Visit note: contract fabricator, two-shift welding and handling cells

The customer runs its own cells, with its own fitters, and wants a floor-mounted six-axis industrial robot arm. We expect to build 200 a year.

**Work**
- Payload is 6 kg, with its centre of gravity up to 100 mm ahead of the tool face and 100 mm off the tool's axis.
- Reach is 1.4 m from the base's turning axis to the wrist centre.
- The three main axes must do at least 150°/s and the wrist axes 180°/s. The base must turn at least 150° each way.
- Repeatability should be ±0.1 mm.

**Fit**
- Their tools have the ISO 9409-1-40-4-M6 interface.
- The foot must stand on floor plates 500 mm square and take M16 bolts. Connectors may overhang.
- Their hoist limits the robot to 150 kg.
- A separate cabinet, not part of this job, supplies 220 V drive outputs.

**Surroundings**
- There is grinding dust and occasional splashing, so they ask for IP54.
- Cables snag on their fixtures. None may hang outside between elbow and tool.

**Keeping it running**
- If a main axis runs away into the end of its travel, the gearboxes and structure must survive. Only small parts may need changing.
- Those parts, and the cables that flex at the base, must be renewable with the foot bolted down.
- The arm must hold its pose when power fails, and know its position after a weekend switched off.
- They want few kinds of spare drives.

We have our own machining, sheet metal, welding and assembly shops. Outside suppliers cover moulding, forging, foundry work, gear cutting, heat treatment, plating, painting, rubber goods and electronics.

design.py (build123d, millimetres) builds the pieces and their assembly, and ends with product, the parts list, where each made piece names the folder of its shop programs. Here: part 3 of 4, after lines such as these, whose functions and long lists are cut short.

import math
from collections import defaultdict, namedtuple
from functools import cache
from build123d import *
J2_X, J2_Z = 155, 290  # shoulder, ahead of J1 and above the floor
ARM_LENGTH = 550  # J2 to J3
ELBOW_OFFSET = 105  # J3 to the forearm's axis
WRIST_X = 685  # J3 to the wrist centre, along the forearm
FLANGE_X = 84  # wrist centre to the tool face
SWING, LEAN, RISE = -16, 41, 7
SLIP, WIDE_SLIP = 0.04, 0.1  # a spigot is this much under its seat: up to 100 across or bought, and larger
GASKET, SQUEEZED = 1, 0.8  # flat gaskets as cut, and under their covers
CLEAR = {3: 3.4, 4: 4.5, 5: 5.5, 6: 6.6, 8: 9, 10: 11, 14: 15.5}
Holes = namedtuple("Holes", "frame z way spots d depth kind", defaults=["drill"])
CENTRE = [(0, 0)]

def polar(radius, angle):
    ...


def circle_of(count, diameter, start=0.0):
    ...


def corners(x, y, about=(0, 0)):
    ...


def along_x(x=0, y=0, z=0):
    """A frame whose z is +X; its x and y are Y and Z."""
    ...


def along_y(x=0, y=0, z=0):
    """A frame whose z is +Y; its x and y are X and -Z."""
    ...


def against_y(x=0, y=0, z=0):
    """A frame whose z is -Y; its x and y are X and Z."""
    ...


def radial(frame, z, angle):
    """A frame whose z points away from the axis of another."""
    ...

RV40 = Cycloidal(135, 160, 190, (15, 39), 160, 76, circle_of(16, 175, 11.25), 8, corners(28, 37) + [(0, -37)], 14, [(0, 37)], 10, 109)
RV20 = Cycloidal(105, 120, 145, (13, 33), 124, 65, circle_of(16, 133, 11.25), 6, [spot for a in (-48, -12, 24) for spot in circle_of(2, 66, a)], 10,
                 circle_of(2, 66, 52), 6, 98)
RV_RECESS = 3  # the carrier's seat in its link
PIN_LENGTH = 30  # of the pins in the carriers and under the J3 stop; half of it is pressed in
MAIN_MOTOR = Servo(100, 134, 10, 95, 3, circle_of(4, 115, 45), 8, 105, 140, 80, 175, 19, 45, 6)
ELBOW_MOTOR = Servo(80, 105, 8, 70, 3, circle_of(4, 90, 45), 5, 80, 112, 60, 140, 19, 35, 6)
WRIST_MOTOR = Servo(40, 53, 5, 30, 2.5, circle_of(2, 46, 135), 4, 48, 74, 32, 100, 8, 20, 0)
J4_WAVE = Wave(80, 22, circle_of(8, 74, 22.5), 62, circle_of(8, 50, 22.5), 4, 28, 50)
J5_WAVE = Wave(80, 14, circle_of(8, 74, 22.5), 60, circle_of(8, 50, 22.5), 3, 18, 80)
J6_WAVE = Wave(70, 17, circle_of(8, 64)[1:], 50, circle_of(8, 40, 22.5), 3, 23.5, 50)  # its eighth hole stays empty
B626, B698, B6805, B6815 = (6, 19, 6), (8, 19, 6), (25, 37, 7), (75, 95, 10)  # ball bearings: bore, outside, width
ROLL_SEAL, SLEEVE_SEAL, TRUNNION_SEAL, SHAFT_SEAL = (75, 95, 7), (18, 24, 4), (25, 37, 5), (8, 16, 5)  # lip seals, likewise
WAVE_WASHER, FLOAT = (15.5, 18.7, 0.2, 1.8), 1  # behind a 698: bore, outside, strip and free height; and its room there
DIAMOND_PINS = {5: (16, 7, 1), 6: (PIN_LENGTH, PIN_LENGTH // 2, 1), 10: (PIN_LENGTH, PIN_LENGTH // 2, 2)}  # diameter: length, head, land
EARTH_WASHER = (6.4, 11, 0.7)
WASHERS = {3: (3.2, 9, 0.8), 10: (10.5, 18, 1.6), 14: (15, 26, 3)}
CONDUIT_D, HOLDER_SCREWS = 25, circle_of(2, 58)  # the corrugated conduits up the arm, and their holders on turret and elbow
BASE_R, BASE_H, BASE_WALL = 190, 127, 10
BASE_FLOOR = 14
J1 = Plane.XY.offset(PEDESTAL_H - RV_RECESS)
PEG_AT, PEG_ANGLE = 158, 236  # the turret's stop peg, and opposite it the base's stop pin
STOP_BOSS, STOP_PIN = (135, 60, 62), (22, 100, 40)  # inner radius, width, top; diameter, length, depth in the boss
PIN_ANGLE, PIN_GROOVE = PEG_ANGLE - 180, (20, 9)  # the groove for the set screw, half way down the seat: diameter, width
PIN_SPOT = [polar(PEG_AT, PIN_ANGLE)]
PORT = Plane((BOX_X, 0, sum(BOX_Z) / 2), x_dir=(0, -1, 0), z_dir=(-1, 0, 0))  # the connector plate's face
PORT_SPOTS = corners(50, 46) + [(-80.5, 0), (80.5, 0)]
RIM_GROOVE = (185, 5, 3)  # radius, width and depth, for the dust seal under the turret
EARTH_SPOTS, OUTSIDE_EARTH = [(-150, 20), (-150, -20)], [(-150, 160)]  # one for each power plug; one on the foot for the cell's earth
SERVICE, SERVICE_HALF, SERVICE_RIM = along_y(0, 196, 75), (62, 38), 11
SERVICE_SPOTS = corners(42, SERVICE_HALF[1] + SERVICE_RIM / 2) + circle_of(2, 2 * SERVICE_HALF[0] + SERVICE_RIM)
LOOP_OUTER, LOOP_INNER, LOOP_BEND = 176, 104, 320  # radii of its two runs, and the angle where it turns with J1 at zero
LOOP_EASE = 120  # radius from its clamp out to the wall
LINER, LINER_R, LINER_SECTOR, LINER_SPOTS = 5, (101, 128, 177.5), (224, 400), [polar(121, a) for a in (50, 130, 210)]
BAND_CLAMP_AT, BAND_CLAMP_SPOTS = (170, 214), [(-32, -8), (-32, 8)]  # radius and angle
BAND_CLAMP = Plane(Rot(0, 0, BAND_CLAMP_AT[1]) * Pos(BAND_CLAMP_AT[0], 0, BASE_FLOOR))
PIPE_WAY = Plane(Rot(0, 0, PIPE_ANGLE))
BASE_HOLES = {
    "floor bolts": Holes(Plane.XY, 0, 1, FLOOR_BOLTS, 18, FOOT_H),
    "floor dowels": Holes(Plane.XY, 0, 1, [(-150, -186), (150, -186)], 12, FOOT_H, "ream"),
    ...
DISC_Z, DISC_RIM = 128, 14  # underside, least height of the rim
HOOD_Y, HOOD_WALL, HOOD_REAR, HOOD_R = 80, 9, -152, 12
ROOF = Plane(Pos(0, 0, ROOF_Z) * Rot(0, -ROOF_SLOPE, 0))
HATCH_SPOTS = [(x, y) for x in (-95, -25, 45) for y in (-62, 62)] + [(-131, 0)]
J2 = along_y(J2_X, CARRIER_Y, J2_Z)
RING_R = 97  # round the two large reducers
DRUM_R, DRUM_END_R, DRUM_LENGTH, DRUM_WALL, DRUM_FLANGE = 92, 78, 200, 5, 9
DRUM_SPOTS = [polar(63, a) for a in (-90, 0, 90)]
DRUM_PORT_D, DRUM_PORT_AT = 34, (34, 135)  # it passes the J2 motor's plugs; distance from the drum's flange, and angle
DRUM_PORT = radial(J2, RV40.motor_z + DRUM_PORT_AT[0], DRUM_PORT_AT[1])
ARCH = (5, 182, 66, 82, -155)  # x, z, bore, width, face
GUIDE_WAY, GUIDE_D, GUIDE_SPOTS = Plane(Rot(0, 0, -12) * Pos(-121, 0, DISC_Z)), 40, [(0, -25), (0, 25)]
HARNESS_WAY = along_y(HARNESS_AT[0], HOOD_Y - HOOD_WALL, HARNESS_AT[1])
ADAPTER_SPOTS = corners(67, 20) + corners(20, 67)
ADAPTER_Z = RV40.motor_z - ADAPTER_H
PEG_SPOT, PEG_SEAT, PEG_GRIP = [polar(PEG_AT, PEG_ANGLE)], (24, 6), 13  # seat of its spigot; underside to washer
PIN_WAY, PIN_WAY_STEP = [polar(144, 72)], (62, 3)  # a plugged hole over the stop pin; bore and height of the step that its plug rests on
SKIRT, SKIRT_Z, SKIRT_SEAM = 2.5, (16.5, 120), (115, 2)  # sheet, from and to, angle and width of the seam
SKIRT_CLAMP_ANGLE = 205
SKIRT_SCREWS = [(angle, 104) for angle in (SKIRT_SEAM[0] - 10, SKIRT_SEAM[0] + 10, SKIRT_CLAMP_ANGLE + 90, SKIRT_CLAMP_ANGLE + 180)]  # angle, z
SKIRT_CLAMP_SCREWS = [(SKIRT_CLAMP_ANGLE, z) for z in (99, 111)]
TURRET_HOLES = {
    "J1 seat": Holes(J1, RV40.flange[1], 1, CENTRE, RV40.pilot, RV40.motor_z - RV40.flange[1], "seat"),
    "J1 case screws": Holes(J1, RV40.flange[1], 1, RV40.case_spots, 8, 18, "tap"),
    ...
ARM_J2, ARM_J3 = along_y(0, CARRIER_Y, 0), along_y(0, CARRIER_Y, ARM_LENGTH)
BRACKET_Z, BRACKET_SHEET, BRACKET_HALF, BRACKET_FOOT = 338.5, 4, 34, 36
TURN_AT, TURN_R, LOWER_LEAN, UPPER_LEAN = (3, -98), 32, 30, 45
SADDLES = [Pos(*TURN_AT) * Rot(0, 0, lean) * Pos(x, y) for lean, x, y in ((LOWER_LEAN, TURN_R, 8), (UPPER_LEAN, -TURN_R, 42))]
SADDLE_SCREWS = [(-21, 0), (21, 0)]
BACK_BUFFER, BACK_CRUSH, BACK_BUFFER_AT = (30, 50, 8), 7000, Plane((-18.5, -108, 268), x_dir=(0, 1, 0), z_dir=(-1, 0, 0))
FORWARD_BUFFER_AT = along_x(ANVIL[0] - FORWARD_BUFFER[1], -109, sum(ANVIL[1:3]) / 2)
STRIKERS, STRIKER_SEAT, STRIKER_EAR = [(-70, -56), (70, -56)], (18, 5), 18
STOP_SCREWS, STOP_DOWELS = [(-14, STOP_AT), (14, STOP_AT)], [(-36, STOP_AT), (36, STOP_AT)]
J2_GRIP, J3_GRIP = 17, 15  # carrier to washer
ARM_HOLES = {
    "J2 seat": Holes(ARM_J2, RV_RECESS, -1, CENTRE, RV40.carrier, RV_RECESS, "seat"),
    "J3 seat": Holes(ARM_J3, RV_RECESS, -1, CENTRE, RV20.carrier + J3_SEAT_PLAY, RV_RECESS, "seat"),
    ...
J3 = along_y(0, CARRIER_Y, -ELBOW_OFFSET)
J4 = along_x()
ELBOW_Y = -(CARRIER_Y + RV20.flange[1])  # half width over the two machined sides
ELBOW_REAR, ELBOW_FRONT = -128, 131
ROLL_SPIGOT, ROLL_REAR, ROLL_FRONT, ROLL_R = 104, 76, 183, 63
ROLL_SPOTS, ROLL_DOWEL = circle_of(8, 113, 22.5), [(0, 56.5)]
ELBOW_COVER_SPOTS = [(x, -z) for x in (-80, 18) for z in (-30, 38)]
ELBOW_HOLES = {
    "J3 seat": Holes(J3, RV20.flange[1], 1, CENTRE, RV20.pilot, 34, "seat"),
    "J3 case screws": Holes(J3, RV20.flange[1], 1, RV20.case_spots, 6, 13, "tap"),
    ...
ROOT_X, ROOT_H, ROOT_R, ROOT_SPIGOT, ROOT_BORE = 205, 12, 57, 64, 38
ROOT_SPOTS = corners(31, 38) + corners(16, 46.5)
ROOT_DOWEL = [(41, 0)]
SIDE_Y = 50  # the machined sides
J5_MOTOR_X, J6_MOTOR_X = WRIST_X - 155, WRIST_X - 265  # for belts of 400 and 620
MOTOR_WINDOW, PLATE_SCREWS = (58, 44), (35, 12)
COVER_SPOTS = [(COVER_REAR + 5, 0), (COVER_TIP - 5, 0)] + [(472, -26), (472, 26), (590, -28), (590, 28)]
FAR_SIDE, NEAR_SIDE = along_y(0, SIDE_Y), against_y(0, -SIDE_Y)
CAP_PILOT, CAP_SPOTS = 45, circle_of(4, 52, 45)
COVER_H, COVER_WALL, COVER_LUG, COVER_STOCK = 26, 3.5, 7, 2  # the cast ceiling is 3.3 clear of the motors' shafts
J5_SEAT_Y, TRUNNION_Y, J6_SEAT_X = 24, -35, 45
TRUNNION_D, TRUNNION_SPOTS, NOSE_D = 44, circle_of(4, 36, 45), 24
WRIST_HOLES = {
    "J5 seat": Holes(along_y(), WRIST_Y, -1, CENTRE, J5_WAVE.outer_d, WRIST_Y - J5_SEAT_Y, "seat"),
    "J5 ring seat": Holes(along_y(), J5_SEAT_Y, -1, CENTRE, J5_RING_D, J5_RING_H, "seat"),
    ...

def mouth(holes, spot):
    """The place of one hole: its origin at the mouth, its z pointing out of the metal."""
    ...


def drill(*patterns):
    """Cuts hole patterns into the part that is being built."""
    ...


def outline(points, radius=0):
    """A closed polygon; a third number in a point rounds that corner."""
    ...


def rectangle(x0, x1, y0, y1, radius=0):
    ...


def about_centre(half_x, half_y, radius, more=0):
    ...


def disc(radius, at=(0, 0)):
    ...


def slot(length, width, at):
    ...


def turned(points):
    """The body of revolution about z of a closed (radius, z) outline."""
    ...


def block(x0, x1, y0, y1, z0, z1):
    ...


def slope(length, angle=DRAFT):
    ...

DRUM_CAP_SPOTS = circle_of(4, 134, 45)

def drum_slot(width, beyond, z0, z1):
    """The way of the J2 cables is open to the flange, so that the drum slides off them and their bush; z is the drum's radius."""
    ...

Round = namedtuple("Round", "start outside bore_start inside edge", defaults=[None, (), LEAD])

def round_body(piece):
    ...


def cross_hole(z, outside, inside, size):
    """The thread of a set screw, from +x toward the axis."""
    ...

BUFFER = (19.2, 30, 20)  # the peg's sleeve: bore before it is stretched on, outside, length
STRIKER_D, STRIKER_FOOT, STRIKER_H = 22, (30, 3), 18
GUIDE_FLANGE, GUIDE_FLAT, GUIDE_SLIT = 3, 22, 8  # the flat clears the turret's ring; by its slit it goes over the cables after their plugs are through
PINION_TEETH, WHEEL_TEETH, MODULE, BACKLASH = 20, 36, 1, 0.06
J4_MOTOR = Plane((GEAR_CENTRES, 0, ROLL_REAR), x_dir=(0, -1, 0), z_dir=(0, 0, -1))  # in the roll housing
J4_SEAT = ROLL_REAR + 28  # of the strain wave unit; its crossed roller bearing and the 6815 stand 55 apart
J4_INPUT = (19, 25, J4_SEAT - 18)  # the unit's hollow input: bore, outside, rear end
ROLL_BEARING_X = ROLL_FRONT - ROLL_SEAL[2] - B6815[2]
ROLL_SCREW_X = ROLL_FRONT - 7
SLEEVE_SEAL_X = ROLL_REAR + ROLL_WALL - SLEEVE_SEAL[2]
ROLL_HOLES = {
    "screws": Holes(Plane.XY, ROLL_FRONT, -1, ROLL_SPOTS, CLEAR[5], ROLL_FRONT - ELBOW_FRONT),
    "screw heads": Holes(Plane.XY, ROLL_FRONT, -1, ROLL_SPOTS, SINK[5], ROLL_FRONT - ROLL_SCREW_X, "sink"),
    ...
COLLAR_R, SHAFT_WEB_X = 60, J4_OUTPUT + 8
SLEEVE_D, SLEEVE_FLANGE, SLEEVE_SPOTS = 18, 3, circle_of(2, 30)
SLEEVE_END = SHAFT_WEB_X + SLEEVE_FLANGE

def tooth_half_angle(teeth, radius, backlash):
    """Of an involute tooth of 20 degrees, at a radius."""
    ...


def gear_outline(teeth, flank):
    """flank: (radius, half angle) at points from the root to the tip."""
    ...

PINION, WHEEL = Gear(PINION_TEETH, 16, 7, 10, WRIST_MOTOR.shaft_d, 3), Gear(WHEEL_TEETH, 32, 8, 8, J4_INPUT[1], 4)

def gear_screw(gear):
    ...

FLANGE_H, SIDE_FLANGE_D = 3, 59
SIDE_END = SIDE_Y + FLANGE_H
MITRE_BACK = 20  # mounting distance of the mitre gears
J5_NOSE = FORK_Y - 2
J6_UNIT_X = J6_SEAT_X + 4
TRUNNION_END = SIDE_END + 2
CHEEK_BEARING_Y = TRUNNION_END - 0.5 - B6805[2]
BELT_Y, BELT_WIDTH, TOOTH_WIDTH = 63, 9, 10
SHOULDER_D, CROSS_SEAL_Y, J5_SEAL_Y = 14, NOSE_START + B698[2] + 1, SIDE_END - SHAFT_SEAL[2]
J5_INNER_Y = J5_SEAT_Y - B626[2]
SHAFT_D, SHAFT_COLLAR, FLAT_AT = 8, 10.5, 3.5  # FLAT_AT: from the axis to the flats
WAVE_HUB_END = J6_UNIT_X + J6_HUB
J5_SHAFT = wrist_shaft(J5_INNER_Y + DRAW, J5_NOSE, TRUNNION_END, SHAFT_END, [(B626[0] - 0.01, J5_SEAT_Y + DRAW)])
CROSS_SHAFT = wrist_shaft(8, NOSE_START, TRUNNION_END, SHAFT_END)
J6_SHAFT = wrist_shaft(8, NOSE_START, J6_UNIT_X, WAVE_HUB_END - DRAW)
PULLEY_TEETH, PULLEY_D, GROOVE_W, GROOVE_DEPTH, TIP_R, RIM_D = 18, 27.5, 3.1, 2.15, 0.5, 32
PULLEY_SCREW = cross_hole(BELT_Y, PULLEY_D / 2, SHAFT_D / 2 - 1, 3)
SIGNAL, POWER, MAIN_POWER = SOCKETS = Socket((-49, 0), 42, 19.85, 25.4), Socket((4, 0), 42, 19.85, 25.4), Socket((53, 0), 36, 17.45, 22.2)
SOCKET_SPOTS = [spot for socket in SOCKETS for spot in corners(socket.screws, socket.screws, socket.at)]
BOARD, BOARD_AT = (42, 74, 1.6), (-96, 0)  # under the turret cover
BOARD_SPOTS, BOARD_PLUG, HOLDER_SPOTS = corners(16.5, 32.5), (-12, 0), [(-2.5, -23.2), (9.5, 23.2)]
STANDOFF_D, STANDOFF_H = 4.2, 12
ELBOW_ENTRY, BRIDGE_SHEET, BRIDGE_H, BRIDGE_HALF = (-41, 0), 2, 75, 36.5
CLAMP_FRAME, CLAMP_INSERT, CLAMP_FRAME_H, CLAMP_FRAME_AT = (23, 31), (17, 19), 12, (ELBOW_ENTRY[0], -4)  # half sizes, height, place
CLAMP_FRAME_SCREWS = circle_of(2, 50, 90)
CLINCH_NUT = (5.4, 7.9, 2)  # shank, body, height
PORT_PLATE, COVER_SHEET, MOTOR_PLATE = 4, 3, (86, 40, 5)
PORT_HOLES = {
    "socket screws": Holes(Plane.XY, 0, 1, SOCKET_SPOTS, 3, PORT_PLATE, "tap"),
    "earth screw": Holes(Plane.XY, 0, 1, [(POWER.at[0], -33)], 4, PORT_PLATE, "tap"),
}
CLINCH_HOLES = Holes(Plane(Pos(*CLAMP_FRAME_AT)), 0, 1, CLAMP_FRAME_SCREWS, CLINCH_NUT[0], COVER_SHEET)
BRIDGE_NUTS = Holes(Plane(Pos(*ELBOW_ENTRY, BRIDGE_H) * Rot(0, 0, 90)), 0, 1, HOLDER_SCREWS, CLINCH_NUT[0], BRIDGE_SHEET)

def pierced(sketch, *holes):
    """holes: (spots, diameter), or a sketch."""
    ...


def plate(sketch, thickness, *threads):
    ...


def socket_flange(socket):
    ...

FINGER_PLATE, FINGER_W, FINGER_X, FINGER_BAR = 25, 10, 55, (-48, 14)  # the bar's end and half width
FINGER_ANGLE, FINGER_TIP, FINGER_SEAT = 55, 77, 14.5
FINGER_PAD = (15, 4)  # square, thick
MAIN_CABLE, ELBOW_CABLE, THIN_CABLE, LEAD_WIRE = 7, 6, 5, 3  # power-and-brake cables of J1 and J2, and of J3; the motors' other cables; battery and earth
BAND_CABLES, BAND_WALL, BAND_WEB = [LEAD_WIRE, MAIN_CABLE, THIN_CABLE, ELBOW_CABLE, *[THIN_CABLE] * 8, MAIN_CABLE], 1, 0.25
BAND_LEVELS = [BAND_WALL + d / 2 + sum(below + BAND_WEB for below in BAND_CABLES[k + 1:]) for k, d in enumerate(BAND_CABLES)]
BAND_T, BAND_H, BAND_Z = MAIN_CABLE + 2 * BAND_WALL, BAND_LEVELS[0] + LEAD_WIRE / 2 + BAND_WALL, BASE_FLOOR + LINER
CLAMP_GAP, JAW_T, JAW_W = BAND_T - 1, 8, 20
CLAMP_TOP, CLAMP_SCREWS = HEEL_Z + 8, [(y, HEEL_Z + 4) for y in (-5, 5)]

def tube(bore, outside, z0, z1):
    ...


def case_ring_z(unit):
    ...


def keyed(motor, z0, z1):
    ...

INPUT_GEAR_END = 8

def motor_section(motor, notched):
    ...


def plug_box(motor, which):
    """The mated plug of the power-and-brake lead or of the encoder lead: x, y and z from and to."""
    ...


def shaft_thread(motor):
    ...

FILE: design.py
def make_rotor(motor):
    r, core, z0, z1 = motor.shaft_d / 2, 0.26 * motor.square, motor.flange + 0.05, motor.stator - 5.05
    with BuildPart() as part:
        add(turned([(0, -motor.shaft), (r - 0.5, -motor.shaft), (r, 0.5 - motor.shaft), (r, z0), (core, z0), (core, z1), (r, z1), (r, motor.brake + 8),
                    (0, motor.brake + 8)]))
        if motor.key:
            add(keyed(motor, 2 - motor.shaft, -8))
            drill(shaft_thread(motor))
        else:
            add(block(FLAT_AT, 6, -5, 5, -motor.shaft, -4), mode=Mode.SUBTRACT)
    return part.part


def make_brake(motor):
    with BuildPart() as part:
        extrude(Plane.XY.offset(motor.stator) * (motor_section(motor, True) - disc(motor.shaft_d / 2 + 0.3)), amount=motor.brake - motor.stator)
        add(block(*plug_box(motor, "power")))
    return part.part


def make_encoder(motor):
    r, bore = motor.encoder_d / 2, motor.shaft_d / 2 + 0.3
    with BuildPart() as part:
        add(turned([(0, motor.brake + 9), (bore, motor.brake + 9), (bore, motor.brake), (r, motor.brake), (r, motor.encoder, r / 8), (0, motor.encoder)]))
        add(block(*plug_box(motor, "encoder")))
    return part.part


def wave_generator_r(unit):
    return math.hypot(*unit.inner_spots[0]) - 4.5


def spline_threads(unit):
    return Holes(Plane.XY, unit.length, -1, unit.inner_spots, unit.inner_screw, 10, "tap")


def make_flexspline(unit, sunk=0):
    """With the outer race of the crossed roller bearing."""
    r, outside, cup, h = unit.inner_d / 2 + 0.03, (unit.outer_d - SLIP) / 2, wave_generator_r(unit) + 0.05, unit.outer_h
    race_groove = [(r, h), (r, h - 2.95), (r + 2, h - 2.95), (r + 2, 4.95), (r, 4.95)]
    with BuildPart() as part:
        add(turned([(cup, 0), (outside - 0.3, 0), (outside, 0.3), (outside, h), *race_groove, (r, 1.5), (cup + 0.5, 1.5), (cup + 0.5, h - 2), (cup, h - 2)]))
        drill(Holes(Plane.XY, 0, 1, unit.outer_spots, CLEAR[3], h), *([Holes(Plane.XY, h, -1, unit.outer_spots, 5.8, sunk)] if sunk else []))
    return part.part


def make_circular_spline(unit, bore):
    """With the inner race of the crossed roller bearing."""
    r, inside, h, end = (unit.inner_d - SLIP) / 2, wave_generator_r(unit) + 0.7, unit.outer_h, unit.length
    with BuildPart() as part:
        add(turned([(inside, 2), (r, 2), (r, 5), (r + 2, 5), (r + 2, h - 3), (r, h - 3), (r, end), (bore / 2, end), (bore / 2, end - 3.5),
                    (inside, end - 3.5)]))
        drill(spline_threads(unit))
    return part.part


def make_wave_generator(unit, start, length, flat):
    """Its cam begins at start, on a hub of that length with a flat in its bore."""
    r, hub = wave_generator_r(unit), SHAFT_COLLAR / 2
    with BuildPart() as part:
        add(turned([(SHAFT_D / 2, 0), (hub, 0), (hub, start), (r, start), (r, length - 1), (hub, length - 1), (hub, length), (SHAFT_D / 2, length)]))
        add(block(FLAT_AT + 0.02, 4.5, -2.2, 2.2, *flat))
    return part.part


def make_hollow_input():
    bore, outside, rear = J4_INPUT[0] / 2, J4_INPUT[1] / 2, J4_INPUT[2] - J4_SEAT
    r, end = wave_generator_r(J4_WAVE), J4_WAVE.length - 1
    with BuildPart() as part:
        add(turned([(bore, rear), (outside, rear), (outside, 0), (r, 0), (r, J4_WAVE.length - 3.55), (outside, J4_WAVE.length - 3.55), (outside, end),
                    (bore, end)]))
        add(block(outside - 0.5, 20, -6, 6, rear, -1), mode=Mode.SUBTRACT)
    return part.part

MITRE_TEETH, MITRE_HUB, MITRE_FACE = 20, 16, 4.5
MITRE_SCREW = cross_hole(16, MITRE_HUB / 2, SHAFT_D / 2 - 1, 3)


def make_mitre_gear():
    """The apex of its pitch cone is the origin."""
    pitch, s, virtual = MODULE * MITRE_TEETH / 2, math.sqrt(0.5), MITRE_TEETH * math.sqrt(2)
    heel = [(pitch + h * s, pitch - h * s, tooth_half_angle(virtual, virtual / 2 + h, 0.1) * (virtual / 2 + h) / (pitch + h * s))
            for h in (-1.25, -0.6, 0, 0.5, 1)]
    toe = 1 - MITRE_FACE * s / pitch
    sections = [Plane.XY.offset(z) * gear_outline(MITRE_TEETH, [(r * z / depth, half) for r, depth, half in heel]) for z in (5, 12)]
    blank = [(SHAFT_D / 2, 7.8), (toe * 2 * pitch - 7.8, 7.8), (toe * 2 * pitch - 5.5, 5.5), (2 * pitch - 5.5, 5.5), (MITRE_HUB / 2, 12), (SHAFT_D / 2, 12)]
    with BuildPart() as part:
        loft(sections, ruled=True)
        add(turned(blank), mode=Mode.INTERSECT)
        add(tube(SHAFT_D, MITRE_HUB, 12, MITRE_BACK))
        drill(MITRE_SCREW)
    return part.part


def make_belt(centres):
    """Its back, without the teeth"""
    with BuildPart() as part:
        with BuildSketch(Plane.XY.offset(BELT_Y - BELT_WIDTH / 2)):
            with Locations((-centres / 2, 0)):
                SlotCenterToCenter(centres, PULLEY_D + 3.4)
                SlotCenterToCenter(centres, PULLEY_D, mode=Mode.SUBTRACT)
        extrude(amount=BELT_WIDTH)
    return part.part


def make_socket(socket):
    r = socket.hole / 2
    with BuildPart() as part:
        extrude(socket_flange(socket), amount=3)
        add(turned([(0, -14), (r - 0.5, -14), (r - 0.5, 1), (r + 1.2, 1), (r + 1.2, 20), (r - 1.5, 20), (r - 1.5, 8), (0, 8)]))
    return part.part


def make_cable_gland(hole, wall, cables, lip=2.5):
    """A split rubber insert, 4% over its hole, that grips each cable in a hole of its own; drawn in one piece"""
    r = 1.04 * hole / 2
    side = [(r + lip, -lip), (r + lip, 0), (r, 0), (r, wall), (r + lip, wall), (r + lip, wall + lip)] if lip else [(r, 0), (r, wall - 1), (r - 1, wall)]
    with BuildPart() as part:
        add(turned([(0, -lip), *side, (0, wall + lip)]))
        drill(*[Holes(Plane.XY, wall + lip, -1, [spot], d - 0.3, wall + 2 * lip) for spot, d in cables])
    return part.part


BUSH_CABLES = [((0, 5), MAIN_CABLE), ((0, -5), THIN_CABLE)]


def make_cable_bush():
    """A split rubber plug for the turret, with a tongue that fills the drum's slot; drawn in one piece"""
    with BuildPart() as part:
        add(Pos(0, 0, DRUM_R - 2) * make_cable_gland(DRUM_PORT_D, 16, [], lip=0))
        add(drum_slot(DRUM_PORT_D + 0.6, 0, DRUM_R - 7, DRUM_R - 1))
        drill(*[Holes(Plane.XY, DRUM_R - 7, 1, [spot], d - 0.3, 21) for spot, d in BUSH_CABLES])
    return part.part


BAND_END = 15  # it stands this far past the middle of each clamp


@cache
def band_path():
    """From the clamp in the base out to the wall, round the bend, and back along the skirt to the clamp there."""
    radius, start = BAND_CLAMP_AT
    ease = math.degrees(math.acos((radius - LOOP_EASE) / (LOOP_OUTER - LOOP_EASE)))
    bend = LOOP_BEND + SWING * LOOP_INNER / (LOOP_INNER + LOOP_OUTER)
    end = SKIRT_CLAMP_ANGLE + SWING - math.degrees(BAND_END / LOOP_INNER)
    with BuildLine():
        runs = [PolarLine((Rot(0, 0, start) * Pos(radius, -BAND_END)).position, BAND_END + slope(radius - LOOP_EASE, ease), start + 90)]
        for r, turn in ((LOOP_EASE, ease), (LOOP_OUTER, bend - start - ease), ((LOOP_OUTER - LOOP_INNER) / 2, 180), (LOOP_INNER, end - bend)):
            runs.append(JernArc(runs[-1] @ 1, runs[-1] % 1, r, turn))
    return [run.edge() for run in runs]


def make_cable_band():
    """The sleeve keeps the cables in one plane and in their order, so that they stand on edge and can be pushed round."""
    first = band_path()[0]
    section = pierced(rectangle(-BAND_T / 2, BAND_T / 2, 0, BAND_H, BAND_T / 2 - 1), *[([(0, z)], d) for z, d in zip(BAND_LEVELS, BAND_CABLES)])
    with BuildPart() as part:
        sweep(Plane(first @ 0, x_dir=Vector(0, 0, 1).cross(first % 0), z_dir=first % 0) * section, Wire(band_path()))
    return part.part


HOLDER_FLANGE, HOLDER_MOUTH, HOLDER_H = 3, 30, 46


def make_conduit_holder():
    """It stands over a gland, and its window drains the conduit; drawn in one piece"""
    r = CONDUIT_D / 2
    with BuildPart() as part:
        extrude(slot(2 * HOLDER_SCREWS[0][0], 14, CENTRE[0]) - disc(22), amount=HOLDER_FLANGE)
        add(turned([(21.5, 0), (24, 0), (24, 22), (r + 4, HOLDER_MOUTH + 4), (r + 4, HOLDER_H), (r, HOLDER_H), (r, HOLDER_MOUTH), (21.5, 20)]))
        add(block(-8, 8, 8, 30, 6, HOLDER_MOUTH - 2), mode=Mode.SUBTRACT)
        drill(Holes(Plane.XY, 0, 1, HOLDER_SCREWS, CLEAR[4], HOLDER_FLANGE))
    return part.part


# A mated pair of couplers: its length, and its diameter for power and for an encoder. J5's and J6's are keyed apart.
COUPLER_LENGTH, COUPLER_D, COUPLER_GAP = 36, {"power": 12, "encoder": 9}, 4
COUPLER_SPOTS = {("J5", "power"): (11, 9), ("J6", "power"): (-11, 9), ("J5", "encoder"): (-11, -9), ("J6", "encoder"): (11, -9)}
J4_CABLE_SPOTS = {"power": (3, -17), "encoder": (-3, -17)}


def make_coupler(which):
    d = COUPLER_D[which]
    return round_body(Round(0, [(d - 2, 4), (d - 1, 14), (d, 22), (d - 1, COUPLER_LENGTH - 4), (d - 2, COUPLER_LENGTH)], edge=0.3))


def make_clamp_frame():
    """Its two halves are screwed shut on the insert; drawn in one piece"""
    return plate(pierced(about_centre(*CLAMP_FRAME, 6), about_centre(*CLAMP_INSERT, 5), (CLAMP_FRAME_SCREWS, CLEAR[4])), CLAMP_FRAME_H)


def make_clamp_insert():
    """It is 0.5 a side larger than its frame, and its holes are 0.5 under their cables."""
    spots = [(x, y + ELBOW_ENTRY[1] - CLAMP_FRAME_AT[1]) for x, y in (*COUPLER_SPOTS.values(), *J4_CABLE_SPOTS.values())]
    return plate(pierced(about_centre(*CLAMP_INSERT, 5.5, 0.5), (spots, THIN_CABLE - 0.5)), CLAMP_FRAME_H)


def make_clinch_nut():
    shank, body, height = CLINCH_NUT
    return turned([(2, -0.9), (shank / 2, -0.9), (shank / 2, 0), (body / 2, 0), (body / 2, height), (2, height)])


STANDOFF_THREAD = Holes(Plane.XY, STANDOFF_H, -1, CENTRE, 3, 5.5, "tap")


def make_standoff():
    """Blind, so that no water passes; its head, which is clinched flush into the plate, is left off"""
    with BuildPart() as part:
        extrude(disc(STANDOFF_D / 2 + 0.01), amount=STANDOFF_H)
        drill(STANDOFF_THREAD)
    return part.part


def make_dust_seal():
    """Its body is tight between the groove's walls, and its lip rubs on the turret."""
    r, width, depth = RIM_GROOVE
    inside, outside, floor = r - width / 2 - 0.3, r + width / 2 + 0.3, BASE_H - depth
    return turned([(inside, floor), (outside, floor), (outside, floor + 2), (r, floor + 2), (outside, DISC_Z - 0.2), (outside - 0.6, DISC_Z + 0.6),
                   (r, DISC_Z + 0.6), (inside, floor + 2.5)])


PLUG_H = 14


def make_blanking_plug():
    r = ARCH[2] / 2 + 1.2
    return turned([(0, 0), (r - 1, 0), (r, 2), (r, PLUG_H), (r - 3, PLUG_H), (r - 3, 3), (0, 3)])


def make_saddle():
    """Clamps the end of a conduit; its rubber lining is left off"""
    with BuildPart() as part:
        r, foot = CONDUIT_D / 2, SADDLE_SCREWS[1][0] + 6
        profile = outline([(-foot, 0), (-r, 0), (-r, 2 * r, r - 1), (r, 2 * r, r - 1), (r, 0), (foot, 0), (foot, 2), (r + 2, 2), (r + 2, 2 * r + 2, r + 1),
                           (-r - 2, 2 * r + 2, r + 1), (-r - 2, 2), (-foot, 2)])
        extrude(Plane.XZ * profile, amount=7, both=True)
        drill(Holes(Plane.XY, 2, -1, SADDLE_SCREWS, CLEAR[4], 2))
    return part.part


WORLD = Location()
TURRET = Rot(0, 0, SWING)
ARM = TURRET * Pos(J2_X, 0, J2_Z) * Rot(0, -LEAN, 0)
ELBOW = ARM * Pos(0, 0, ARM_LENGTH) * Rot(0, LEAN - RISE, 0) * Pos(0, 0, ELBOW_OFFSET)
WRIST = ELBOW * Pos(WRIST_X, 0, 0)
ROLL_AXIS, TOOL_AXIS = ELBOW * J4.location, WRIST * along_x().location
FAR, NEAR = WRIST * along_y().location, WRIST * against_y().location
OVER = Rot(180, 0, 0)

# ================================================================ every copy, in the order of assembly
places, bodies, joins, benches = defaultdict(list), defaultdict(list), [], [[]]


def point(frame, x=0, y=0, z=0):
    return list((frame * Pos(x, y, z)).position)


def way(frame, x=0, y=0, z=1):
    return list(((frame * Pos(x, y, z)).position - frame.position).normalized())


def fit(piece, body, *frames):
    """Adds copies of a piece to a body, and gives their names."""
    places[piece] += frames
    names = [f"{piece}-{k + 1}" for k in range(len(places[piece]) - len(frames), len(places[piece]))]
    bodies[body] += names
    return names


def put(names, frame=None, travel=0):
    """A step: the copies come along the frame's z, from travel away."""
    benches[-1].append({"put": names, **({"from": way(frame, z=travel), "travel": abs(travel)} if frame else {})})
    return names


def bench():
    benches.append([])


def built(name, frame, travel):
    steps = benches.pop()
    benches[-1].append({"group": name, "steps": steps})
    put(["@" + name], frame, travel)


def join(a, b, how="press"):
    joins.extend([one, b[0], how] for one in a)


def screws(size, body, frame, spots, z, side=1, kind="Screw", deep=0):
    """Heads on the given side of the plane z."""
    seats = [frame * Pos(*spot, z) * (Rot(0, 0, 0) if side > 0 else OVER) for spot in spots]
    return put(fit(f"{kind} {size}", body, *seats), seats[0], int(size.split("x")[1]) + 2 + deep)


def washed_screws(size, washer, body, frame, spots, z, side=1, travel=30):
    """Each screw has a washer, which lies on the plane z."""
    seats = [frame * Pos(*spot, z) * (Rot(0, 0, 0) if side > 0 else OVER) for spot in spots]
    put(fit(washer, body, *seats), seats[0], travel)
    screws(size, body, frame, spots, z + side * WASHERS[int(size[1:].split("x")[0])][2], side, deep=travel)


def set_screw(size, body, frame, hole, tip):
    """Its tip bears on a flat at that radius."""
    length = int(size.split("x")[1])
    seat = frame * hole.frame.location * Pos(0, 0, tip + length)
    put(fit(f"Set screw {size}", body, seat), seat, hole.z - tip + 2)


def grease_plugs(joint, body, frame, holes):
    for hole in (h for name, h in holes.items() if name.startswith(f"{joint} grease plug")):
        seats = [frame * mouth(hole, spot) * Pos(0, 0, 10 - hole.depth) for spot in hole.spots]
        put(fit("Grease plug", body, *seats), seats[0], hole.depth + 2)


def earth_point(frame, size):
    put(fit("Earth lug", "base", frame), frame, 15)
    put(fit("Toothed washer", "base", frame * Pos(0, 0, 1.5)), frame, 15)
    screws(size, "base", frame, CENTRE, 2)


def bearing(name, outer_body, inner_body, frame, travel, housing=None, shaft=None):
    """One ring is pressed, into the housing or onto the shaft, and the other slides: no force goes through the balls."""
    outer, inner = fit(f"{name} outer ring", outer_body, frame), fit(f"{name} inner ring", inner_body, frame)
    put(outer + inner, frame, travel)
    join(outer if housing else inner, housing or shaft)


def motor(size, body, rotor_body, frame):
    parts = [fit(f"{size} motor {part}", rotor_body if part == "rotor" else body, frame)[0] for part in ("stator", "rotor", "brake", "encoder")]
    return put(parts)


def reducer(size, unit, case_body, carrier_body, frame, carrier_frame):
    bench()
    put(fit(f"{size} case", case_body, frame) + fit(f"{size} carrier", carrier_body, carrier_frame))
    put(fit(f"{size} pilot ring", case_body, frame * Pos(0, 0, case_ring_z(unit))), frame, 50)
    face = carrier_frame * Pos(0, 0, 0.75)
    put(fit(f"{size} face ring", carrier_body, face) + fit("Centre ring", carrier_body, face), frame, -10)
    dowels = []
    for kind, (x, y) in zip(("Diamond pin", "Dowel"), unit.dowel):
        seat = carrier_frame * Pos(x, y, -PIN_LENGTH / 2) * Rot(0, 0, math.degrees(math.atan2(y, x)))
        dowels += fit(f"{kind} {unit.dowel_d}x{PIN_LENGTH}", carrier_body, seat)
    put(dowels, frame, -20)
    join(dowels, [f"{size} carrier-{len(places[size + ' carrier'])}"])


def main_motor(axis, size, reducer_size, unit, servo, body, frame, travel, screw):
    """The motor takes the reducer's input gear on its key, and a draw screw holds it there."""
    face, rotor = frame * Pos(0, 0, unit.motor_z), f"{axis} rotor"
    bench()
    motor(size, body, rotor, face)
    put(fit(f"{reducer_size} input gear", rotor, frame), frame, -50)
    screws("M6x70", rotor, frame, CENTRE, INPUT_GEAR_END, -1)
    built(f"{axis} motor", frame, travel)
    screws(screw, body, face, servo.spots, servo.flange)


def small_shaft(piece, shaft, body, housing_body, frame, turn=0):
    """A wrist shaft slides into its housing with one bearing on it."""
    bench()
    spindle = put(fit(piece, body, frame * Rot(0, 0, turn)))
    bearing("698", housing_body, body, frame * Pos(0, 0, shaft.outside[-3][1]), 50, shaft=spindle)
    built(piece.lower(), frame, -55)
    return spindle


def wave_washer(body, shoulder):
    put(fit("Wave washer", body, shoulder), shoulder, 30)


def conduit_holder(body, frame, screw):
    put(fit("Conduit holder", body, frame), frame, 15)
    screws(screw, body, frame, HOLDER_SCREWS, HOLDER_FLANGE, deep=HOLDER_H)


def clinch_nuts(sheet, frame, holes):
    join(put(fit("Clinch nut", "elbow", *[frame * mouth(holes, spot) for spot in holes.spots]), frame, -10), sheet)


def mitre_gear(body, frame):
    put(fit("Mitre gear", body, frame), frame, -20)
    set_screw("M3x4", body, frame, MITRE_SCREW, FLAT_AT)


def belt_drive(axis, side, motor_x, shaft_body):
    centres, rotor = WRIST_X - motor_x, f"{axis} rotor"
    at = side * Pos(-centres, 0, 0)
    face = at * Pos(0, 0, SIDE_Y) * OVER
    bench()
    motor("Wrist", "forearm", rotor, face)
    put(fit("Motor plate", "forearm", face), side, 30)
    screws("M4x10", "forearm", face, WRIST_MOTOR.spots, WRIST_MOTOR.flange)
    put(fit("Motor pulley", rotor, at), side, 20)
    set_screw("M3x6", rotor, at, PULLEY_SCREW, FLAT_AT)
    built(f"{axis} motor", side, 110)
    screws("M4x12", "forearm", at, corners(*PLATE_SCREWS), SIDE_Y + MOTOR_PLATE[2], kind="Button screw")
    put(fit("Shaft pulley", shaft_body, side), side, 22)
    set_screw("M3x6", shaft_body, side, PULLEY_SCREW, FLAT_AT)
    benches[-1].append({"put": fit(f"{axis} belt", "forearm", side), "in_place": "wound"})
    return face


# J1: the reducer goes under the turret, and both onto the base
base = put(fit("Base", "base", WORLD))
join(put(fit("Grease pipe", "base", PIPE_WAY.location), WORLD, -30), base, "glue")
put(fit("Dust seal", "base", WORLD), WORLD, 15)
EARTH_AT = [mouth(BASE_HOLES["earth screws"], spot) for spot in EARTH_SPOTS]
for seat in EARTH_AT:
    earth_point(seat, "M4x8")
FOOT_EARTH = mouth(BASE_HOLES["outside earth screw"], OUTSIDE_EARTH[0])
put(fit("Earth washer", "base", FOOT_EARTH), WORLD, 15)
screws("M6x10", "base", FOOT_EARTH, CENTRE, EARTH_WASHER[2])
grease_plugs("J1", "base", WORLD, BASE_HOLES)
put(fit("Floor liner", "base", Pos(0, 0, BASE_FLOOR)), WORLD, BASE_H)
screws("M4x12", "base", WORLD, LINER_SPOTS, BAND_Z, kind="Button screw")
put(fit("Harness clamp", "base", BAND_CLAMP.location), WORLD, BASE_H)
screws("M5x10", "base", BAND_CLAMP.location, BAND_CLAMP_SPOTS, BRACKET_SHEET)
put(fit("Cable band", "base", Pos(0, 0, BAND_Z)), WORLD, BASE_H)
JAW_FLAT = Plane.XZ.offset(-JAW_W / 2).location
put(fit("Clamp jaw", "base", BAND_CLAMP.location * JAW_FLAT), WORLD, BASE_H)
screws("M4x20", "base", BAND_CLAMP.location * along_x().location, CLAMP_SCREWS, -CLAMP_GAP / 2 - JAW_T, -1)
put(fit("Stop pin", "base", Pos(*PIN_SPOT[0], STOP_BOSS[2] - STOP_PIN[2])), WORLD, BASE_H)
set_screw("M8x20", "base", WORLD, BASE_HOLES["pin's set screw"], PEG_AT + PIN_GROOVE[0] / 2)
J1_AT, J2_AT, J3_AT = TURRET * J1.location, TURRET * J2.location, ELBOW * J3.location
bench()
turret = put(fit("Turret", "turret", TURRET))
GUIDE_PLACE = TURRET * GUIDE_WAY.location
put(fit("Guide tube", "turret", GUIDE_PLACE), TURRET, -90)
screws("M4x10", "turret", GUIDE_PLACE, GUIDE_SPOTS, -GUIDE_FLANGE, -1)
PEG_PLACE = TURRET * Pos(*PEG_SPOT[0], DISC_Z)
bench()
peg = put(fit("Stop peg", "turret", PEG_PLACE))
join(put(fit("Stop buffer", "turret", PEG_PLACE * Pos(0, 0, -BUFFER[2] - 4)), TURRET, -30), peg)
built("stop", TURRET, -70)
washed_screws("M10x25", "Washer M10", "turret", TURRET, PEG_SPOT, DISC_Z + PEG_GRIP)
put(fit("Motor adapter", "turret", J1_AT), J1_AT, -80)
screws("M6x20", "turret", J1_AT, ADAPTER_SPOTS, ADAPTER_Z, -1)
reducer("40E", RV40, "turret", "base", J1_AT, J1.location)
built("J1 reducer", J1_AT, -50)
screws("M8x40", "turret", J1_AT, RV40.case_spots, RV40.flange[0], -1)
put(fit("Cable skirt", "turret", TURRET), TURRET, -SKIRT_Z[1])
SKIRT_CLAMP = TURRET * Rot(0, 0, SKIRT_CLAMP_ANGLE) * Pos(RING_R + SKIRT, 0, 0)
for angle, z in SKIRT_SCREWS:
    screws("M4x10", "turret", TURRET * radial(Plane.XY, z, angle).location, CENTRE, RING_R + SKIRT, kind="Button screw")
put(fit("Skirt clamp", "turret", SKIRT_CLAMP * Pos(0, 0, BASE_FLOOR) * JAW_FLAT), SKIRT_CLAMP * along_x().location, 15)
# These two stay slack until the turret is down, and are tightened through the service opening.
screws("M4x25", "turret", SKIRT_CLAMP * along_x().location, [(0, z) for _, z in SKIRT_CLAMP_SCREWS], CLAMP_GAP + JAW_T)
built("turret", WORLD, 130)
screws("M14x30", "base", WORLD, RV40.bolts, 15, -1)
main_motor("J1", "Main", "40E", RV40, MAIN_MOTOR, "turret", J1_AT, 360, "M8x20")
grease_plugs("J1", "turret", TURRET, TURRET_HOLES)

# J2
reducer("40E", RV40, "turret", "lower arm", J2_AT, ARM * ARM_J2.location)
built("J2 reducer", J2_AT, -140)
screws("M8x40", "turret", J2_AT, RV40.case_spots, RV40.flange[0], -1)
BUSH_AT = TURRET * DRUM_PORT.location
join(put(fit("Cable bush", "turret", BUSH_AT), BUSH_AT, -25), turret)
main_motor("J2", "Main", "40E", RV40, MAIN_MOTOR, "turret", J2_AT, 200, "M8x20")
grease_plugs("J2", "turret", TURRET, TURRET_HOLES)
DRUM_AT = J2_AT * Pos(0, 0, RV40.motor_z)
put(fit("Shoulder drum", "turret", DRUM_AT), DRUM_AT, 190)
screws("M6x20", "turret", DRUM_AT, DRUM_SPOTS, DRUM_FLANGE, deep=DRUM_LENGTH)
bench()
arm = put(fit("Lower arm", "lower arm", ARM))
for name, seat in (("Forward buffer", ARM * FORWARD_BUFFER_AT.location), ("Back buffer", ARM * BACK_BUFFER_AT.location)):
    put(fit(name, "lower arm", seat), seat, 20)
for joint in ("J2", "J3"):
    grease_plugs(joint, "lower arm", ARM, ARM_HOLES)
FINGER_AT = ARM * ARM_J3.location * Pos(0, 0, RV_RECESS)
for name, spot in zip(("Diamond pin 10x30", "Dowel 10x30"), STOP_DOWELS):
    join(put(fit(name, "lower arm", FINGER_AT * Pos(*spot, PIN_LENGTH / 2) * OVER), FINGER_AT, 20), arm)
bench()
finger = put(fit("Stop finger", "lower arm", FINGER_AT))
FINGER_HEAD = FINGER_AT * Rot(0, 0, FINGER_ANGLE) * Pos(FINGER_TIP + 1 + FINGER_PAD[0] / 2, 0, FINGER_PLATE - FINGER_PAD[0] / 2)
for side in (90, -90):
    seat = FINGER_HEAD * Rot(side, 0, 0) * Pos(0, 0, FINGER_W / 2)
    join(put(fit("Stop pad", "lower arm", seat), seat, 6), finger, "glue")
built("J3 stop", FINGER_AT, 20)
screws("M10x35", "lower arm", FINGER_AT, STOP_SCREWS, FINGER_SEAT, deep=FINGER_PLATE - FINGER_SEAT)
built("lower arm", J2_AT, -120)
washed_screws("M14x40", "Washer M14", "lower arm", ARM * ARM_J2.location, RV40.bolts, -J2_GRIP, -1)

# J3
bench()
elbow = put(fit("Elbow housing", "elbow", ELBOW))
reducer("20E", RV20, "elbow", "lower arm", J3_AT, ARM * ARM_J3.location)
built("J3 reducer", J3_AT, -45)
screws("M6x30", "elbow", J3_AT, RV20.case_spots, RV20.flange[0], -1)
grease_plugs("J3", "elbow", ELBOW, ELBOW_HOLES)
put(fit("Striker sleeve", "elbow", *[J3_AT * Pos(*spot, RV20.flange[1]) * OVER for spot in STRIKERS]), J3_AT, -30)
screws("M10x40", "elbow", J3_AT, STRIKERS, RV20.flange[1] - STRIKER_H, -1)
join(put(fit("Dowel 4x12", "elbow", ROLL_AXIS * Pos(*ROLL_DOWEL[0], ELBOW_FRONT - 8)), ROLL_AXIS, 15), elbow)
built("elbow", J3_AT, 40)
washed_screws("M10x35", "Washer M10", "lower arm", ARM * ARM_J3.location, RV20.bolts, -J3_GRIP, -1)
main_motor("J3", "Elbow", "20E", RV20, ELBOW_MOTOR, "elbow", J3_AT, 170, "M5x16")

# J4: the whole drive is built in the roll housing
J4_FACE, J4_UNIT = ROLL_AXIS * J4_MOTOR.location, ROLL_AXIS * Pos(0, 0, J4_SEAT)
HALF_TOOTH = Rot(0, 0, 180 / WHEEL_TEETH)
bench()
roll = put(fit("Roll housing", "elbow", ROLL_AXIS))
join(put(fit("Sleeve seal", "elbow", ROLL_AXIS * Pos(0, 0, SLEEVE_SEAL_X + SLEEVE_SEAL[2]) * OVER), ROLL_AXIS, 110), roll)
grease_plugs("J4", "elbow", ROLL_AXIS, ROLL_HOLES)
bench()
put(fit("J4 flexspline", "elbow", J4_UNIT) + fit("J4 circular spline", "forearm", J4_UNIT) + fit("J4 hollow input", "J4 input", J4_UNIT * HALF_TOOTH))
WHEEL_AT = J4_UNIT * HALF_TOOTH * Pos(0, 0, -1.5) * OVER
put(fit("J4 wheel", "J4 input", WHEEL_AT), WHEEL_AT, 22)
set_screw("M4x4", "J4 input", WHEEL_AT, gear_screw(WHEEL), WHEEL.bore / 2 - 0.5)
built("J4 reducer", ROLL_AXIS, 105)
screws("M3x30", "elbow", J4_UNIT, J4_WAVE.outer_spots, J4_WAVE.outer_h, deep=60)
bench()
motor("Wrist", "elbow", "J4 rotor", J4_FACE)
PINION_AT = J4_FACE * OVER * Pos(0, 0, 3)
put(fit("J4 pinion", "J4 rotor", PINION_AT), PINION_AT, 22)
set_screw("M3x4", "J4 rotor", PINION_AT, gear_screw(PINION), FLAT_AT)
built("J4 motor", J4_FACE, 30)
screws("M4x12", "elbow", J4_FACE, WRIST_MOTOR.spots, WRIST_MOTOR.flange)
bearing("6815", "elbow", "forearm", ROLL_AXIS * Pos(0, 0, ROLL_BEARING_X), 25, roll)
join(put(fit("Oil seal", "elbow", ROLL_AXIS * Pos(0, 0, ROLL_FRONT - ROLL_SEAL[2])), ROLL_AXIS, 20), roll)
built("roll drive", ROLL_AXIS, 165)
screws("M5x55", "elbow", ROLL_AXIS, ROLL_SPOTS, ROLL_SCREW_X)
shaft = put(fit("J4 shaft", "forearm", ROLL_AXIS), ROLL_AXIS, 65)
screws("M4x16", "forearm", ROLL_AXIS, J4_WAVE.inner_spots, SHAFT_WEB_X, deep=65)
put(fit("J4 sleeve", "forearm", ROLL_AXIS), ROLL_AXIS, 135)
screws("M3x8", "forearm", ROLL_AXIS, SLEEVE_SPOTS, SLEEVE_END, deep=65)
join(put(fit("Diamond pin 5x16", "forearm", ROLL_AXIS * Pos(*ROOT_DOWEL[0], ROOT_X + DIAMOND_PINS[5][1]) * OVER), ROLL_AXIS, 15), shaft)
ROOT_PORT = ROLL_AXIS * Pos(0, 0, ROOT_X + 10)
bench()
forearm = put(fit("Forearm", "forearm", ELBOW))
join(put(fit("Forearm gland", "forearm", ROOT_PORT), ROLL_AXIS, -30), forearm)
built("forearm", ROLL_AXIS, 30)
screws("M6x25", "forearm", ROLL_AXIS, ROOT_SPOTS, ROOT_X + ROOT_H)

# Wrist: built on the bench, slid into the fork, and pinned there from both sides
J5_UNIT, J6_UNIT = FAR * Pos(0, 0, J5_SEAT_Y), TOOL_AXIS * Pos(0, 0, J6_UNIT_X)
MITRE_TURN = 180 / MITRE_TEETH
bench()
wrist = put(fit("Wrist body", "wrist", WRIST))
grease_plugs("J5", "wrist", WRIST, WRIST_HOLES)
bench()
ring = put(fit("J5 bearing ring", "wrist", FAR))
bearing("626", "wrist", "J5 input", FAR * Pos(0, 0, J5_INNER_Y), 15, ring)
built("J5 bearing", FAR, 35)
join(ring, wrist)
bench()
put(fit("J6 carrier", "wrist", TOOL_AXIS))
spindle = small_shaft("J6 shaft", J6_SHAFT, "J6 input", "wrist", TOOL_AXIS, MITRE_TURN)
put(fit("J6 spacer", "J6 input", TOOL_AXIS), TOOL_AXIS, 40)
wave_washer("wrist", J6_UNIT * Pos(0, 0, -B698[2] - FLOAT))
bearing("698", "wrist", "J6 input", J6_UNIT * Pos(0, 0, -B698[2]), 25, shaft=spindle)
mitre_gear("J6 input", TOOL_AXIS * Rot(0, 0, MITRE_TURN))
built("J6 input", TOOL_AXIS, 60)
put(fit("J6 flexspline", "wrist", J6_UNIT) + fit("J6 circular spline", "flange", J6_UNIT) + fit("J6 wave generator", "J6 input",
    J6_UNIT * Rot(0, 0, MITRE_TURN)), TOOL_AXIS, 25)
screws("M3x25", "wrist", J6_UNIT, J6_WAVE.outer_spots, J6_WAVE.outer_h - 3)
washed_screws("M3x8", "Washer", "J6 input", TOOL_AXIS, CENTRE, WAVE_HUB_END)
put(fit("Tool flange", "flange", TOOL_AXIS), TOOL_AXIS, 15)
screws("M3x16", "flange", TOOL_AXIS, J6_WAVE.inner_spots, FLANGE_X - 3.5)
put(fit("J5 flexspline", "wrist", J5_UNIT) + fit("J5 circular spline", "forearm", J5_UNIT) + fit("J5 wave generator", "J5 input", J5_UNIT), FAR, 25)
screws("M3x20", "wrist", J5_UNIT, J5_WAVE.outer_spots, J5_WAVE.outer_h)
built("wrist", TOOL_AXIS, 120)
bench()
carrier = put(fit("J5 carrier", "forearm", FAR))
join(put(fit("Shaft seal", "forearm", FAR * Pos(0, 0, J5_SEAL_Y)), FAR, 15), carrier)
wave_washer("forearm", FAR * Pos(0, 0, J5_NOSE + B698[2] + FLOAT) * OVER)
small_shaft("J5 shaft", J5_SHAFT, "J5 input", "forearm", FAR)
built("J5 input", FAR, 40)
screws("M3x20", "forearm", FAR, J5_WAVE.inner_spots, SIDE_END)
# Through the trunnion's bore, this screw clamps the 626 and the wave generator against the shaft's collar.
washed_screws("M3x8", "Washer", "J5 input", FAR, CENTRE, J5_INNER_Y, -1, 75)
bench()
trunnion = put(fit("Trunnion", "wrist", NEAR))
join(put(fit("Shaft seal", "wrist", NEAR * Pos(0, 0, CROSS_SEAL_Y)), NEAR, -20), trunnion)
spindle = small_shaft("Cross shaft", CROSS_SHAFT, "J6 cross shaft", "wrist", NEAR)
bearing("698", "wrist", "J6 cross shaft", NEAR * Pos(0, 0, TRUNNION_END - B698[2]), 25, shaft=spindle)
mitre_gear("J6 cross shaft", NEAR)
built("trunnion", NEAR, 50)
screws("M3x10", "wrist", NEAR, TRUNNION_SPOTS, FLANGE_H - TRUNNION_Y)
bench()
cap = put(fit("Bearing cap", "forearm", NEAR))

bearing("6805", "forearm", "wrist", NEAR * Pos(0, 0, CHEEK_BEARING_Y), -18, cap)
join(put(fit("Trunnion seal", "forearm", NEAR * Pos(0, 0, CHEEK_BEARING_Y - TRUNNION_SEAL[2])), NEAR, -12), cap)
built("bearing cap", NEAR, 30)
screws("M3x10", "forearm", NEAR, CAP_SPOTS, SIDE_END)
J5_FACE, J6_FACE = belt_drive("J5", FAR, J5_MOTOR_X, "J5 input"), belt_drive("J6", NEAR, J6_MOTOR_X, "J6 cross shaft")

# The forearm's covers
for side in (ELBOW * FAR_SIDE.location, ELBOW * NEAR_SIDE.location):
    put(fit("Forearm gasket", "forearm", side), side, 25)
    put(fit("Forearm cover", "forearm", side * Pos(0, 0, SQUEEZED)), side, 25)
    screws("M3x12", "forearm", side, COVER_SPOTS, SQUEEZED + COVER_LUG)
BRACKET_AT, CHANNEL = ARM * Pos(0, 0, BRACKET_Z), ARM * ARM_HOLES["bracket screws"].frame.location
bench()
put(fit("Harness bracket", "lower arm", BRACKET_AT))
for saddle in SADDLES:
    put(fit("Harness saddle", "lower arm", BRACKET_AT * saddle * OVER), BRACKET_AT, -30)
    screws("M4x8", "lower arm", BRACKET_AT * saddle * OVER, SADDLE_SCREWS, 2)
built("harness bracket", CHANNEL, 60)
screws("M4x10", "lower arm", CHANNEL, ARM_HOLES["bracket screws"].spots, BRACKET_SHEET)
ELBOW_SIDE = ELBOW * along_y(0, ELBOW_Y).location
CLAMP_PLACE, BRIDGE_AT = ELBOW_SIDE * Pos(*CLAMP_FRAME_AT, COVER_SHEET), ELBOW_SIDE * Pos(0, 0, COVER_SHEET)
ELBOW_CLAMP, ELBOW_PORT = BRIDGE_AT * Pos(*ELBOW_ENTRY), BRIDGE_AT * Pos(*ELBOW_ENTRY, BRIDGE_H)
COUPLER_Z = CLAMP_FRAME_H + COUPLER_GAP
bench()
clinch_nuts(put(fit("Elbow cover", "elbow", ELBOW_SIDE)), ELBOW_SIDE, CLINCH_HOLES)
bench()
frame = put(fit("Cable clamp frame", "elbow", CLAMP_PLACE))
join(put(fit("Cable clamp insert", "elbow", CLAMP_PLACE), ELBOW_SIDE, 15), frame, "clamp")
built("cable clamp", ELBOW_SIDE, 15)
screws("M4x20", "elbow", CLAMP_PLACE, CLAMP_FRAME_SCREWS, CLAMP_FRAME_H)
built("elbow cover", ELBOW_SIDE, 20)
for (axis, which), spot in COUPLER_SPOTS.items():
    put(fit(f"{axis} {which} coupler", "elbow", ELBOW_CLAMP * Pos(*spot, COUPLER_Z)), ELBOW_SIDE, 40)
bench()
bridge = put(fit("Conduit bridge", "elbow", BRIDGE_AT))
clinch_nuts(bridge, BRIDGE_AT, BRIDGE_NUTS)
join(put(fit("Elbow gland", "elbow", ELBOW_PORT), ELBOW_SIDE, 20), bridge)
conduit_holder("elbow", BRIDGE_AT * BRIDGE_NUTS.frame.location * Pos(0, 0, BRIDGE_SHEET), "M4x10")
built("conduit bridge", ELBOW_SIDE, 60)
screws("M4x12", "elbow", BRIDGE_AT, ELBOW_COVER_SPOTS, BRIDGE_SHEET, kind="Button screw")
HARNESS_PORT = TURRET * HARNESS_WAY.location
join(put(fit("Turret gland", "turret", HARNESS_PORT), HARNESS_PORT, 20), turret)
conduit_holder("turret", HARNESS_PORT * Pos(0, 0, HOOD_WALL), "M4x12")
OPENING = TURRET * against_y(ARCH[0], -HOOD_Y - 20, ARCH[1]).location
join(put(fit("Blanking plug", "turret", OPENING), OPENING, 70), turret)
join(put(fit("Blanking plug", "turret", TURRET * Pos(*PIN_WAY[0], DISC_Z + PIN_WAY_STEP[1] + PLUG_H) * OVER), TURRET, 25), turret)
put(fit("Service gasket", "base", SERVICE.location), SERVICE.location, 15)
put(fit("Service cover", "base", SERVICE.location * Pos(0, 0, SQUEEZED)), SERVICE.location, 15)
screws("M5x12", "base", SERVICE.location, SERVICE_SPOTS, SQUEEZED + COVER_SHEET, kind="Button screw")
put(fit("Drum gasket", "turret", DRUM_AT * Pos(0, 0, DRUM_LENGTH)), DRUM_AT, 20)
put(fit("Drum cap", "turret", DRUM_AT * Pos(0, 0, DRUM_LENGTH + SQUEEZED)), DRUM_AT, 20)
screws("M4x10", "turret", DRUM_AT, DRUM_CAP_SPOTS, DRUM_LENGTH + SQUEEZED + COVER_SHEET, kind="Button screw")
HATCH_AT = TURRET * ROOF.location
put(fit("Turret gasket", "turret", HATCH_AT), HATCH_AT, 15)
BOARD_PLACE = HATCH_AT * Pos(*BOARD_AT, SQUEEZED + COVER_SHEET - STANDOFF_H) * OVER
bench()
cover = put(fit("Turret cover", "turret", HATCH_AT * Pos(0, 0, SQUEEZED)))
join(put(fit("Standoff", "turret", *[BOARD_PLACE * Pos(*spot, -STANDOFF_H) for spot in BOARD_SPOTS]), HATCH_AT, 15), cover)
put(fit("Battery board", "turret", BOARD_PLACE), BOARD_PLACE, 15)
screws("M3x6", "turret", BOARD_PLACE, BOARD_SPOTS, BOARD[2])
built("turret cover", HATCH_AT, 45)
screws("M5x12", "turret", HATCH_AT, HATCH_SPOTS, SQUEEZED + COVER_SHEET, kind="Button screw")
PLATE_AT = PORT.location * Pos(0, 0, SQUEEZED)
put(fit("Connector gasket", "base", PORT.location), PLATE_AT, 15)
bench()
put(fit("Connector plate", "base", PLATE_AT))
PLATE_EARTH = PLATE_AT * mouth(PORT_HOLES["earth screw"], PORT_HOLES["earth screw"].spots[0])
earth_point(PLATE_EARTH, "M4x6")
for name, gasket, socket in (("Power socket", "Socket gasket", POWER), ("Signal socket", "Socket gasket", SIGNAL),
                             ("Main power socket", "Main socket gasket", MAIN_POWER)):
    put(fit(gasket, "base", PLATE_AT * Pos(*socket.at, PORT_PLATE)), PLATE_AT, 10)
    put(fit(name, "base", PLATE_AT * Pos(*socket.at, PORT_PLATE + SQUEEZED)), PLATE_AT, 20)
screws("M3x8", "base", PLATE_AT, SOCKET_SPOTS, PORT_PLATE + SQUEEZED + 3)
built("connector plate", PLATE_AT, 40)
screws("M5x12", "base", PLATE_AT, PORT_SPOTS, PORT_PLATE, kind="Button screw")


# ================================================================ harness
# A place on a cable's way: the body that carries it, a frame, the point and heading in that frame, and how far a bundle is spread there.
Stop = namedtuple("Stop", "body frame at heading spread", defaults=[1])
SOCKET_BACK = PORT_PLATE + SQUEEZED - 14


def single(*route):
    return [[stop[0], point(stop[1], *stop[2]), way(stop[1], *stop[3])] for stop in route]


def loom(route, slot):
    """The points of one cable in a bundle; its slot is measured in the frame of the first stop."""
    route = [Stop(*stop) for stop in route]
    through, last = [], Vector(way(route[0].frame, *route[0].heading))
    aside = Vector(point(route[0].frame, *slot)) - route[0].frame.position
    for body, frame, at, heading, spread in route:
        ahead = Vector(way(frame, *heading))
        aside -= (last + ahead) * (aside.dot(ahead) / (1 + last.dot(ahead)))
        through.append([body, list(Vector(point(frame, *at)) + aside * spread), list(ahead)])
        last = ahead
    return through


def backward(through):
    return [[body, at, [-v for v in heading]] for body, at, heading in through[::-1]]


def round_j1(radius, angle, z, turning, climb=0):
    return "base", WORLD, (*polar(radius, angle), z), (*polar(turning, angle + 90), climb)


GUIDE_SLOTS = [(0, -14.5)] + [(x, y) for y in (-9, -3, 3, 9) for x in (6.5, 0, -6.5)]  # from the top of the band down


def along_band(z):
    """Through a pocket of the sleeve."""
    stops = [("base", WORLD, band_path()[0] @ 0 + (0, 0, z), band_path()[0] % 0)]
    for run in band_path():
        count = 1 if run.geom_type == GeomType.LINE else math.ceil(math.degrees(run.length / run.radius) / 23)
        stops += [("base", WORLD, run @ (k / count) + (0, 0, z), run % (k / count)) for k in range(1, count + 1)]
    return [*stops[:-1], ("turret", *stops[-1][1:])]


def through_base(socket, height, slot):
    """From a socket, with slack for its plate to come off; round J1 at that height in the band; and up through the guide tube."""
    raised = BAND_Z + height + 8
    pin = (socket.at[0], socket.at[1] + (height - BAND_H / 2) * 0.4, SOCKET_BACK)
    across = [("base", WORLD, (-238, y, (raised + PORT.origin.Z + pin[1]) / 2), (0, 1, 0)) for y in (-22, 28) if y > 25 - socket.at[0]]
    slack = [*across, ("base", WORLD, (-205, 61, raised), (1, 0, 0)), round_j1(BAND_CLAMP_AT[0], 172, raised, 1)]
    return single(("base", PLATE_AT, pin, (0, 0, -1)), *slack, *along_band(BAND_Z + height),
                  *[("turret", GUIDE_PLACE, (*slot, up), (0, 0, 1)) for up in (-GUIDE_FLANGE, 22)])


# From the elbow down: a conduit that swings free over J3, the turn in the lower arm's channel, and a conduit that swings free over J2.
TURN = BRACKET_AT * Pos(0, 0, -CONDUIT_D / 2)
UPPER_CONDUIT = [
    *[("elbow", ELBOW_PORT, (0, 0, BRIDGE_SHEET + z), (0, 0, 1)) for z in (HOLDER_MOUTH, HOLDER_H)],
    ("elbow", ELBOW, (-44, 262, -52), (-0.05, 0.4, -0.9)), ("elbow", ELBOW, (-44, 244, -152), (0.1, -0.6, -0.8)),
    ("lower arm", ARM, (-116, 92, 391), (-0.1, -0.8, -0.55)), ("lower arm", ARM, (-108, 0, 343), (0.3, -0.9, -0.35)),
    *[("lower arm", TURN * SADDLES[1], (0, y, 0), (0, -1, 0)) for y in (7, -9)],
]
ABOUT_TURN = [("lower arm", TURN * Pos(*TURN_AT), (*polar(TURN_R, a), 0), (*polar(1, a + 90), 0)) for a in (180 + UPPER_LEAN, 280, 335)]
LOWER_CONDUIT = [
    *[("lower arm", TURN * SADDLES[0], (0, y, 0), (0, 1, 0)) for y in (-8, 7)],
    ("lower arm", ARM, (-37, 67, 341), (-0.3, 0.95, 0.2)), ("lower arm", ARM, (-77, 210, 363), (-0.25, 0.95, 0.05)),
    ("turret", TURRET, (-160, 343, 455), (0, 0.7, -0.7)), ("turret", TURRET, (-135, 382, 321), (0.25, -0.3, -0.9)),
    ("turret", TURRET, (-98, 275, 234), (0.15, -0.95, -0.2)),
    *[("turret", HARNESS_PORT, (0, 0, HOOD_WALL + z), (0, 0, -1)) for z in (HOLDER_H, HOLDER_MOUTH)],
]
CONDUIT_SLOTS = circle_of(8, 13.6, 22.5)


def up_the_arm(k):
    upper = [("elbow", ELBOW_PORT, (0, 0, z), (0, 0, 1), 1.8) for z in (-2.5, BRIDGE_SHEET + 2.5)]
    lower = [("turret", HARNESS_PORT, (0, 0, z), (0, 0, -1), 1.5) for z in (HOOD_WALL + 3, -5)]
    return backward(loom(upper + UPPER_CONDUIT + ABOUT_TURN + LOWER_CONDUIT + lower, CONDUIT_SLOTS[k]))


# From the clamp on the elbow's cover the wrist's cables make a coil, so that 0.6 m of them take the twist of J4; there they lie in a braided
# sleeve, clear of the bore and the J4 motor. A loop in the forearm's neck lets either wrist motor be drawn out and plugged outside.
BRAID_D, BUNDLE_SLOT = 13.5, 2.6
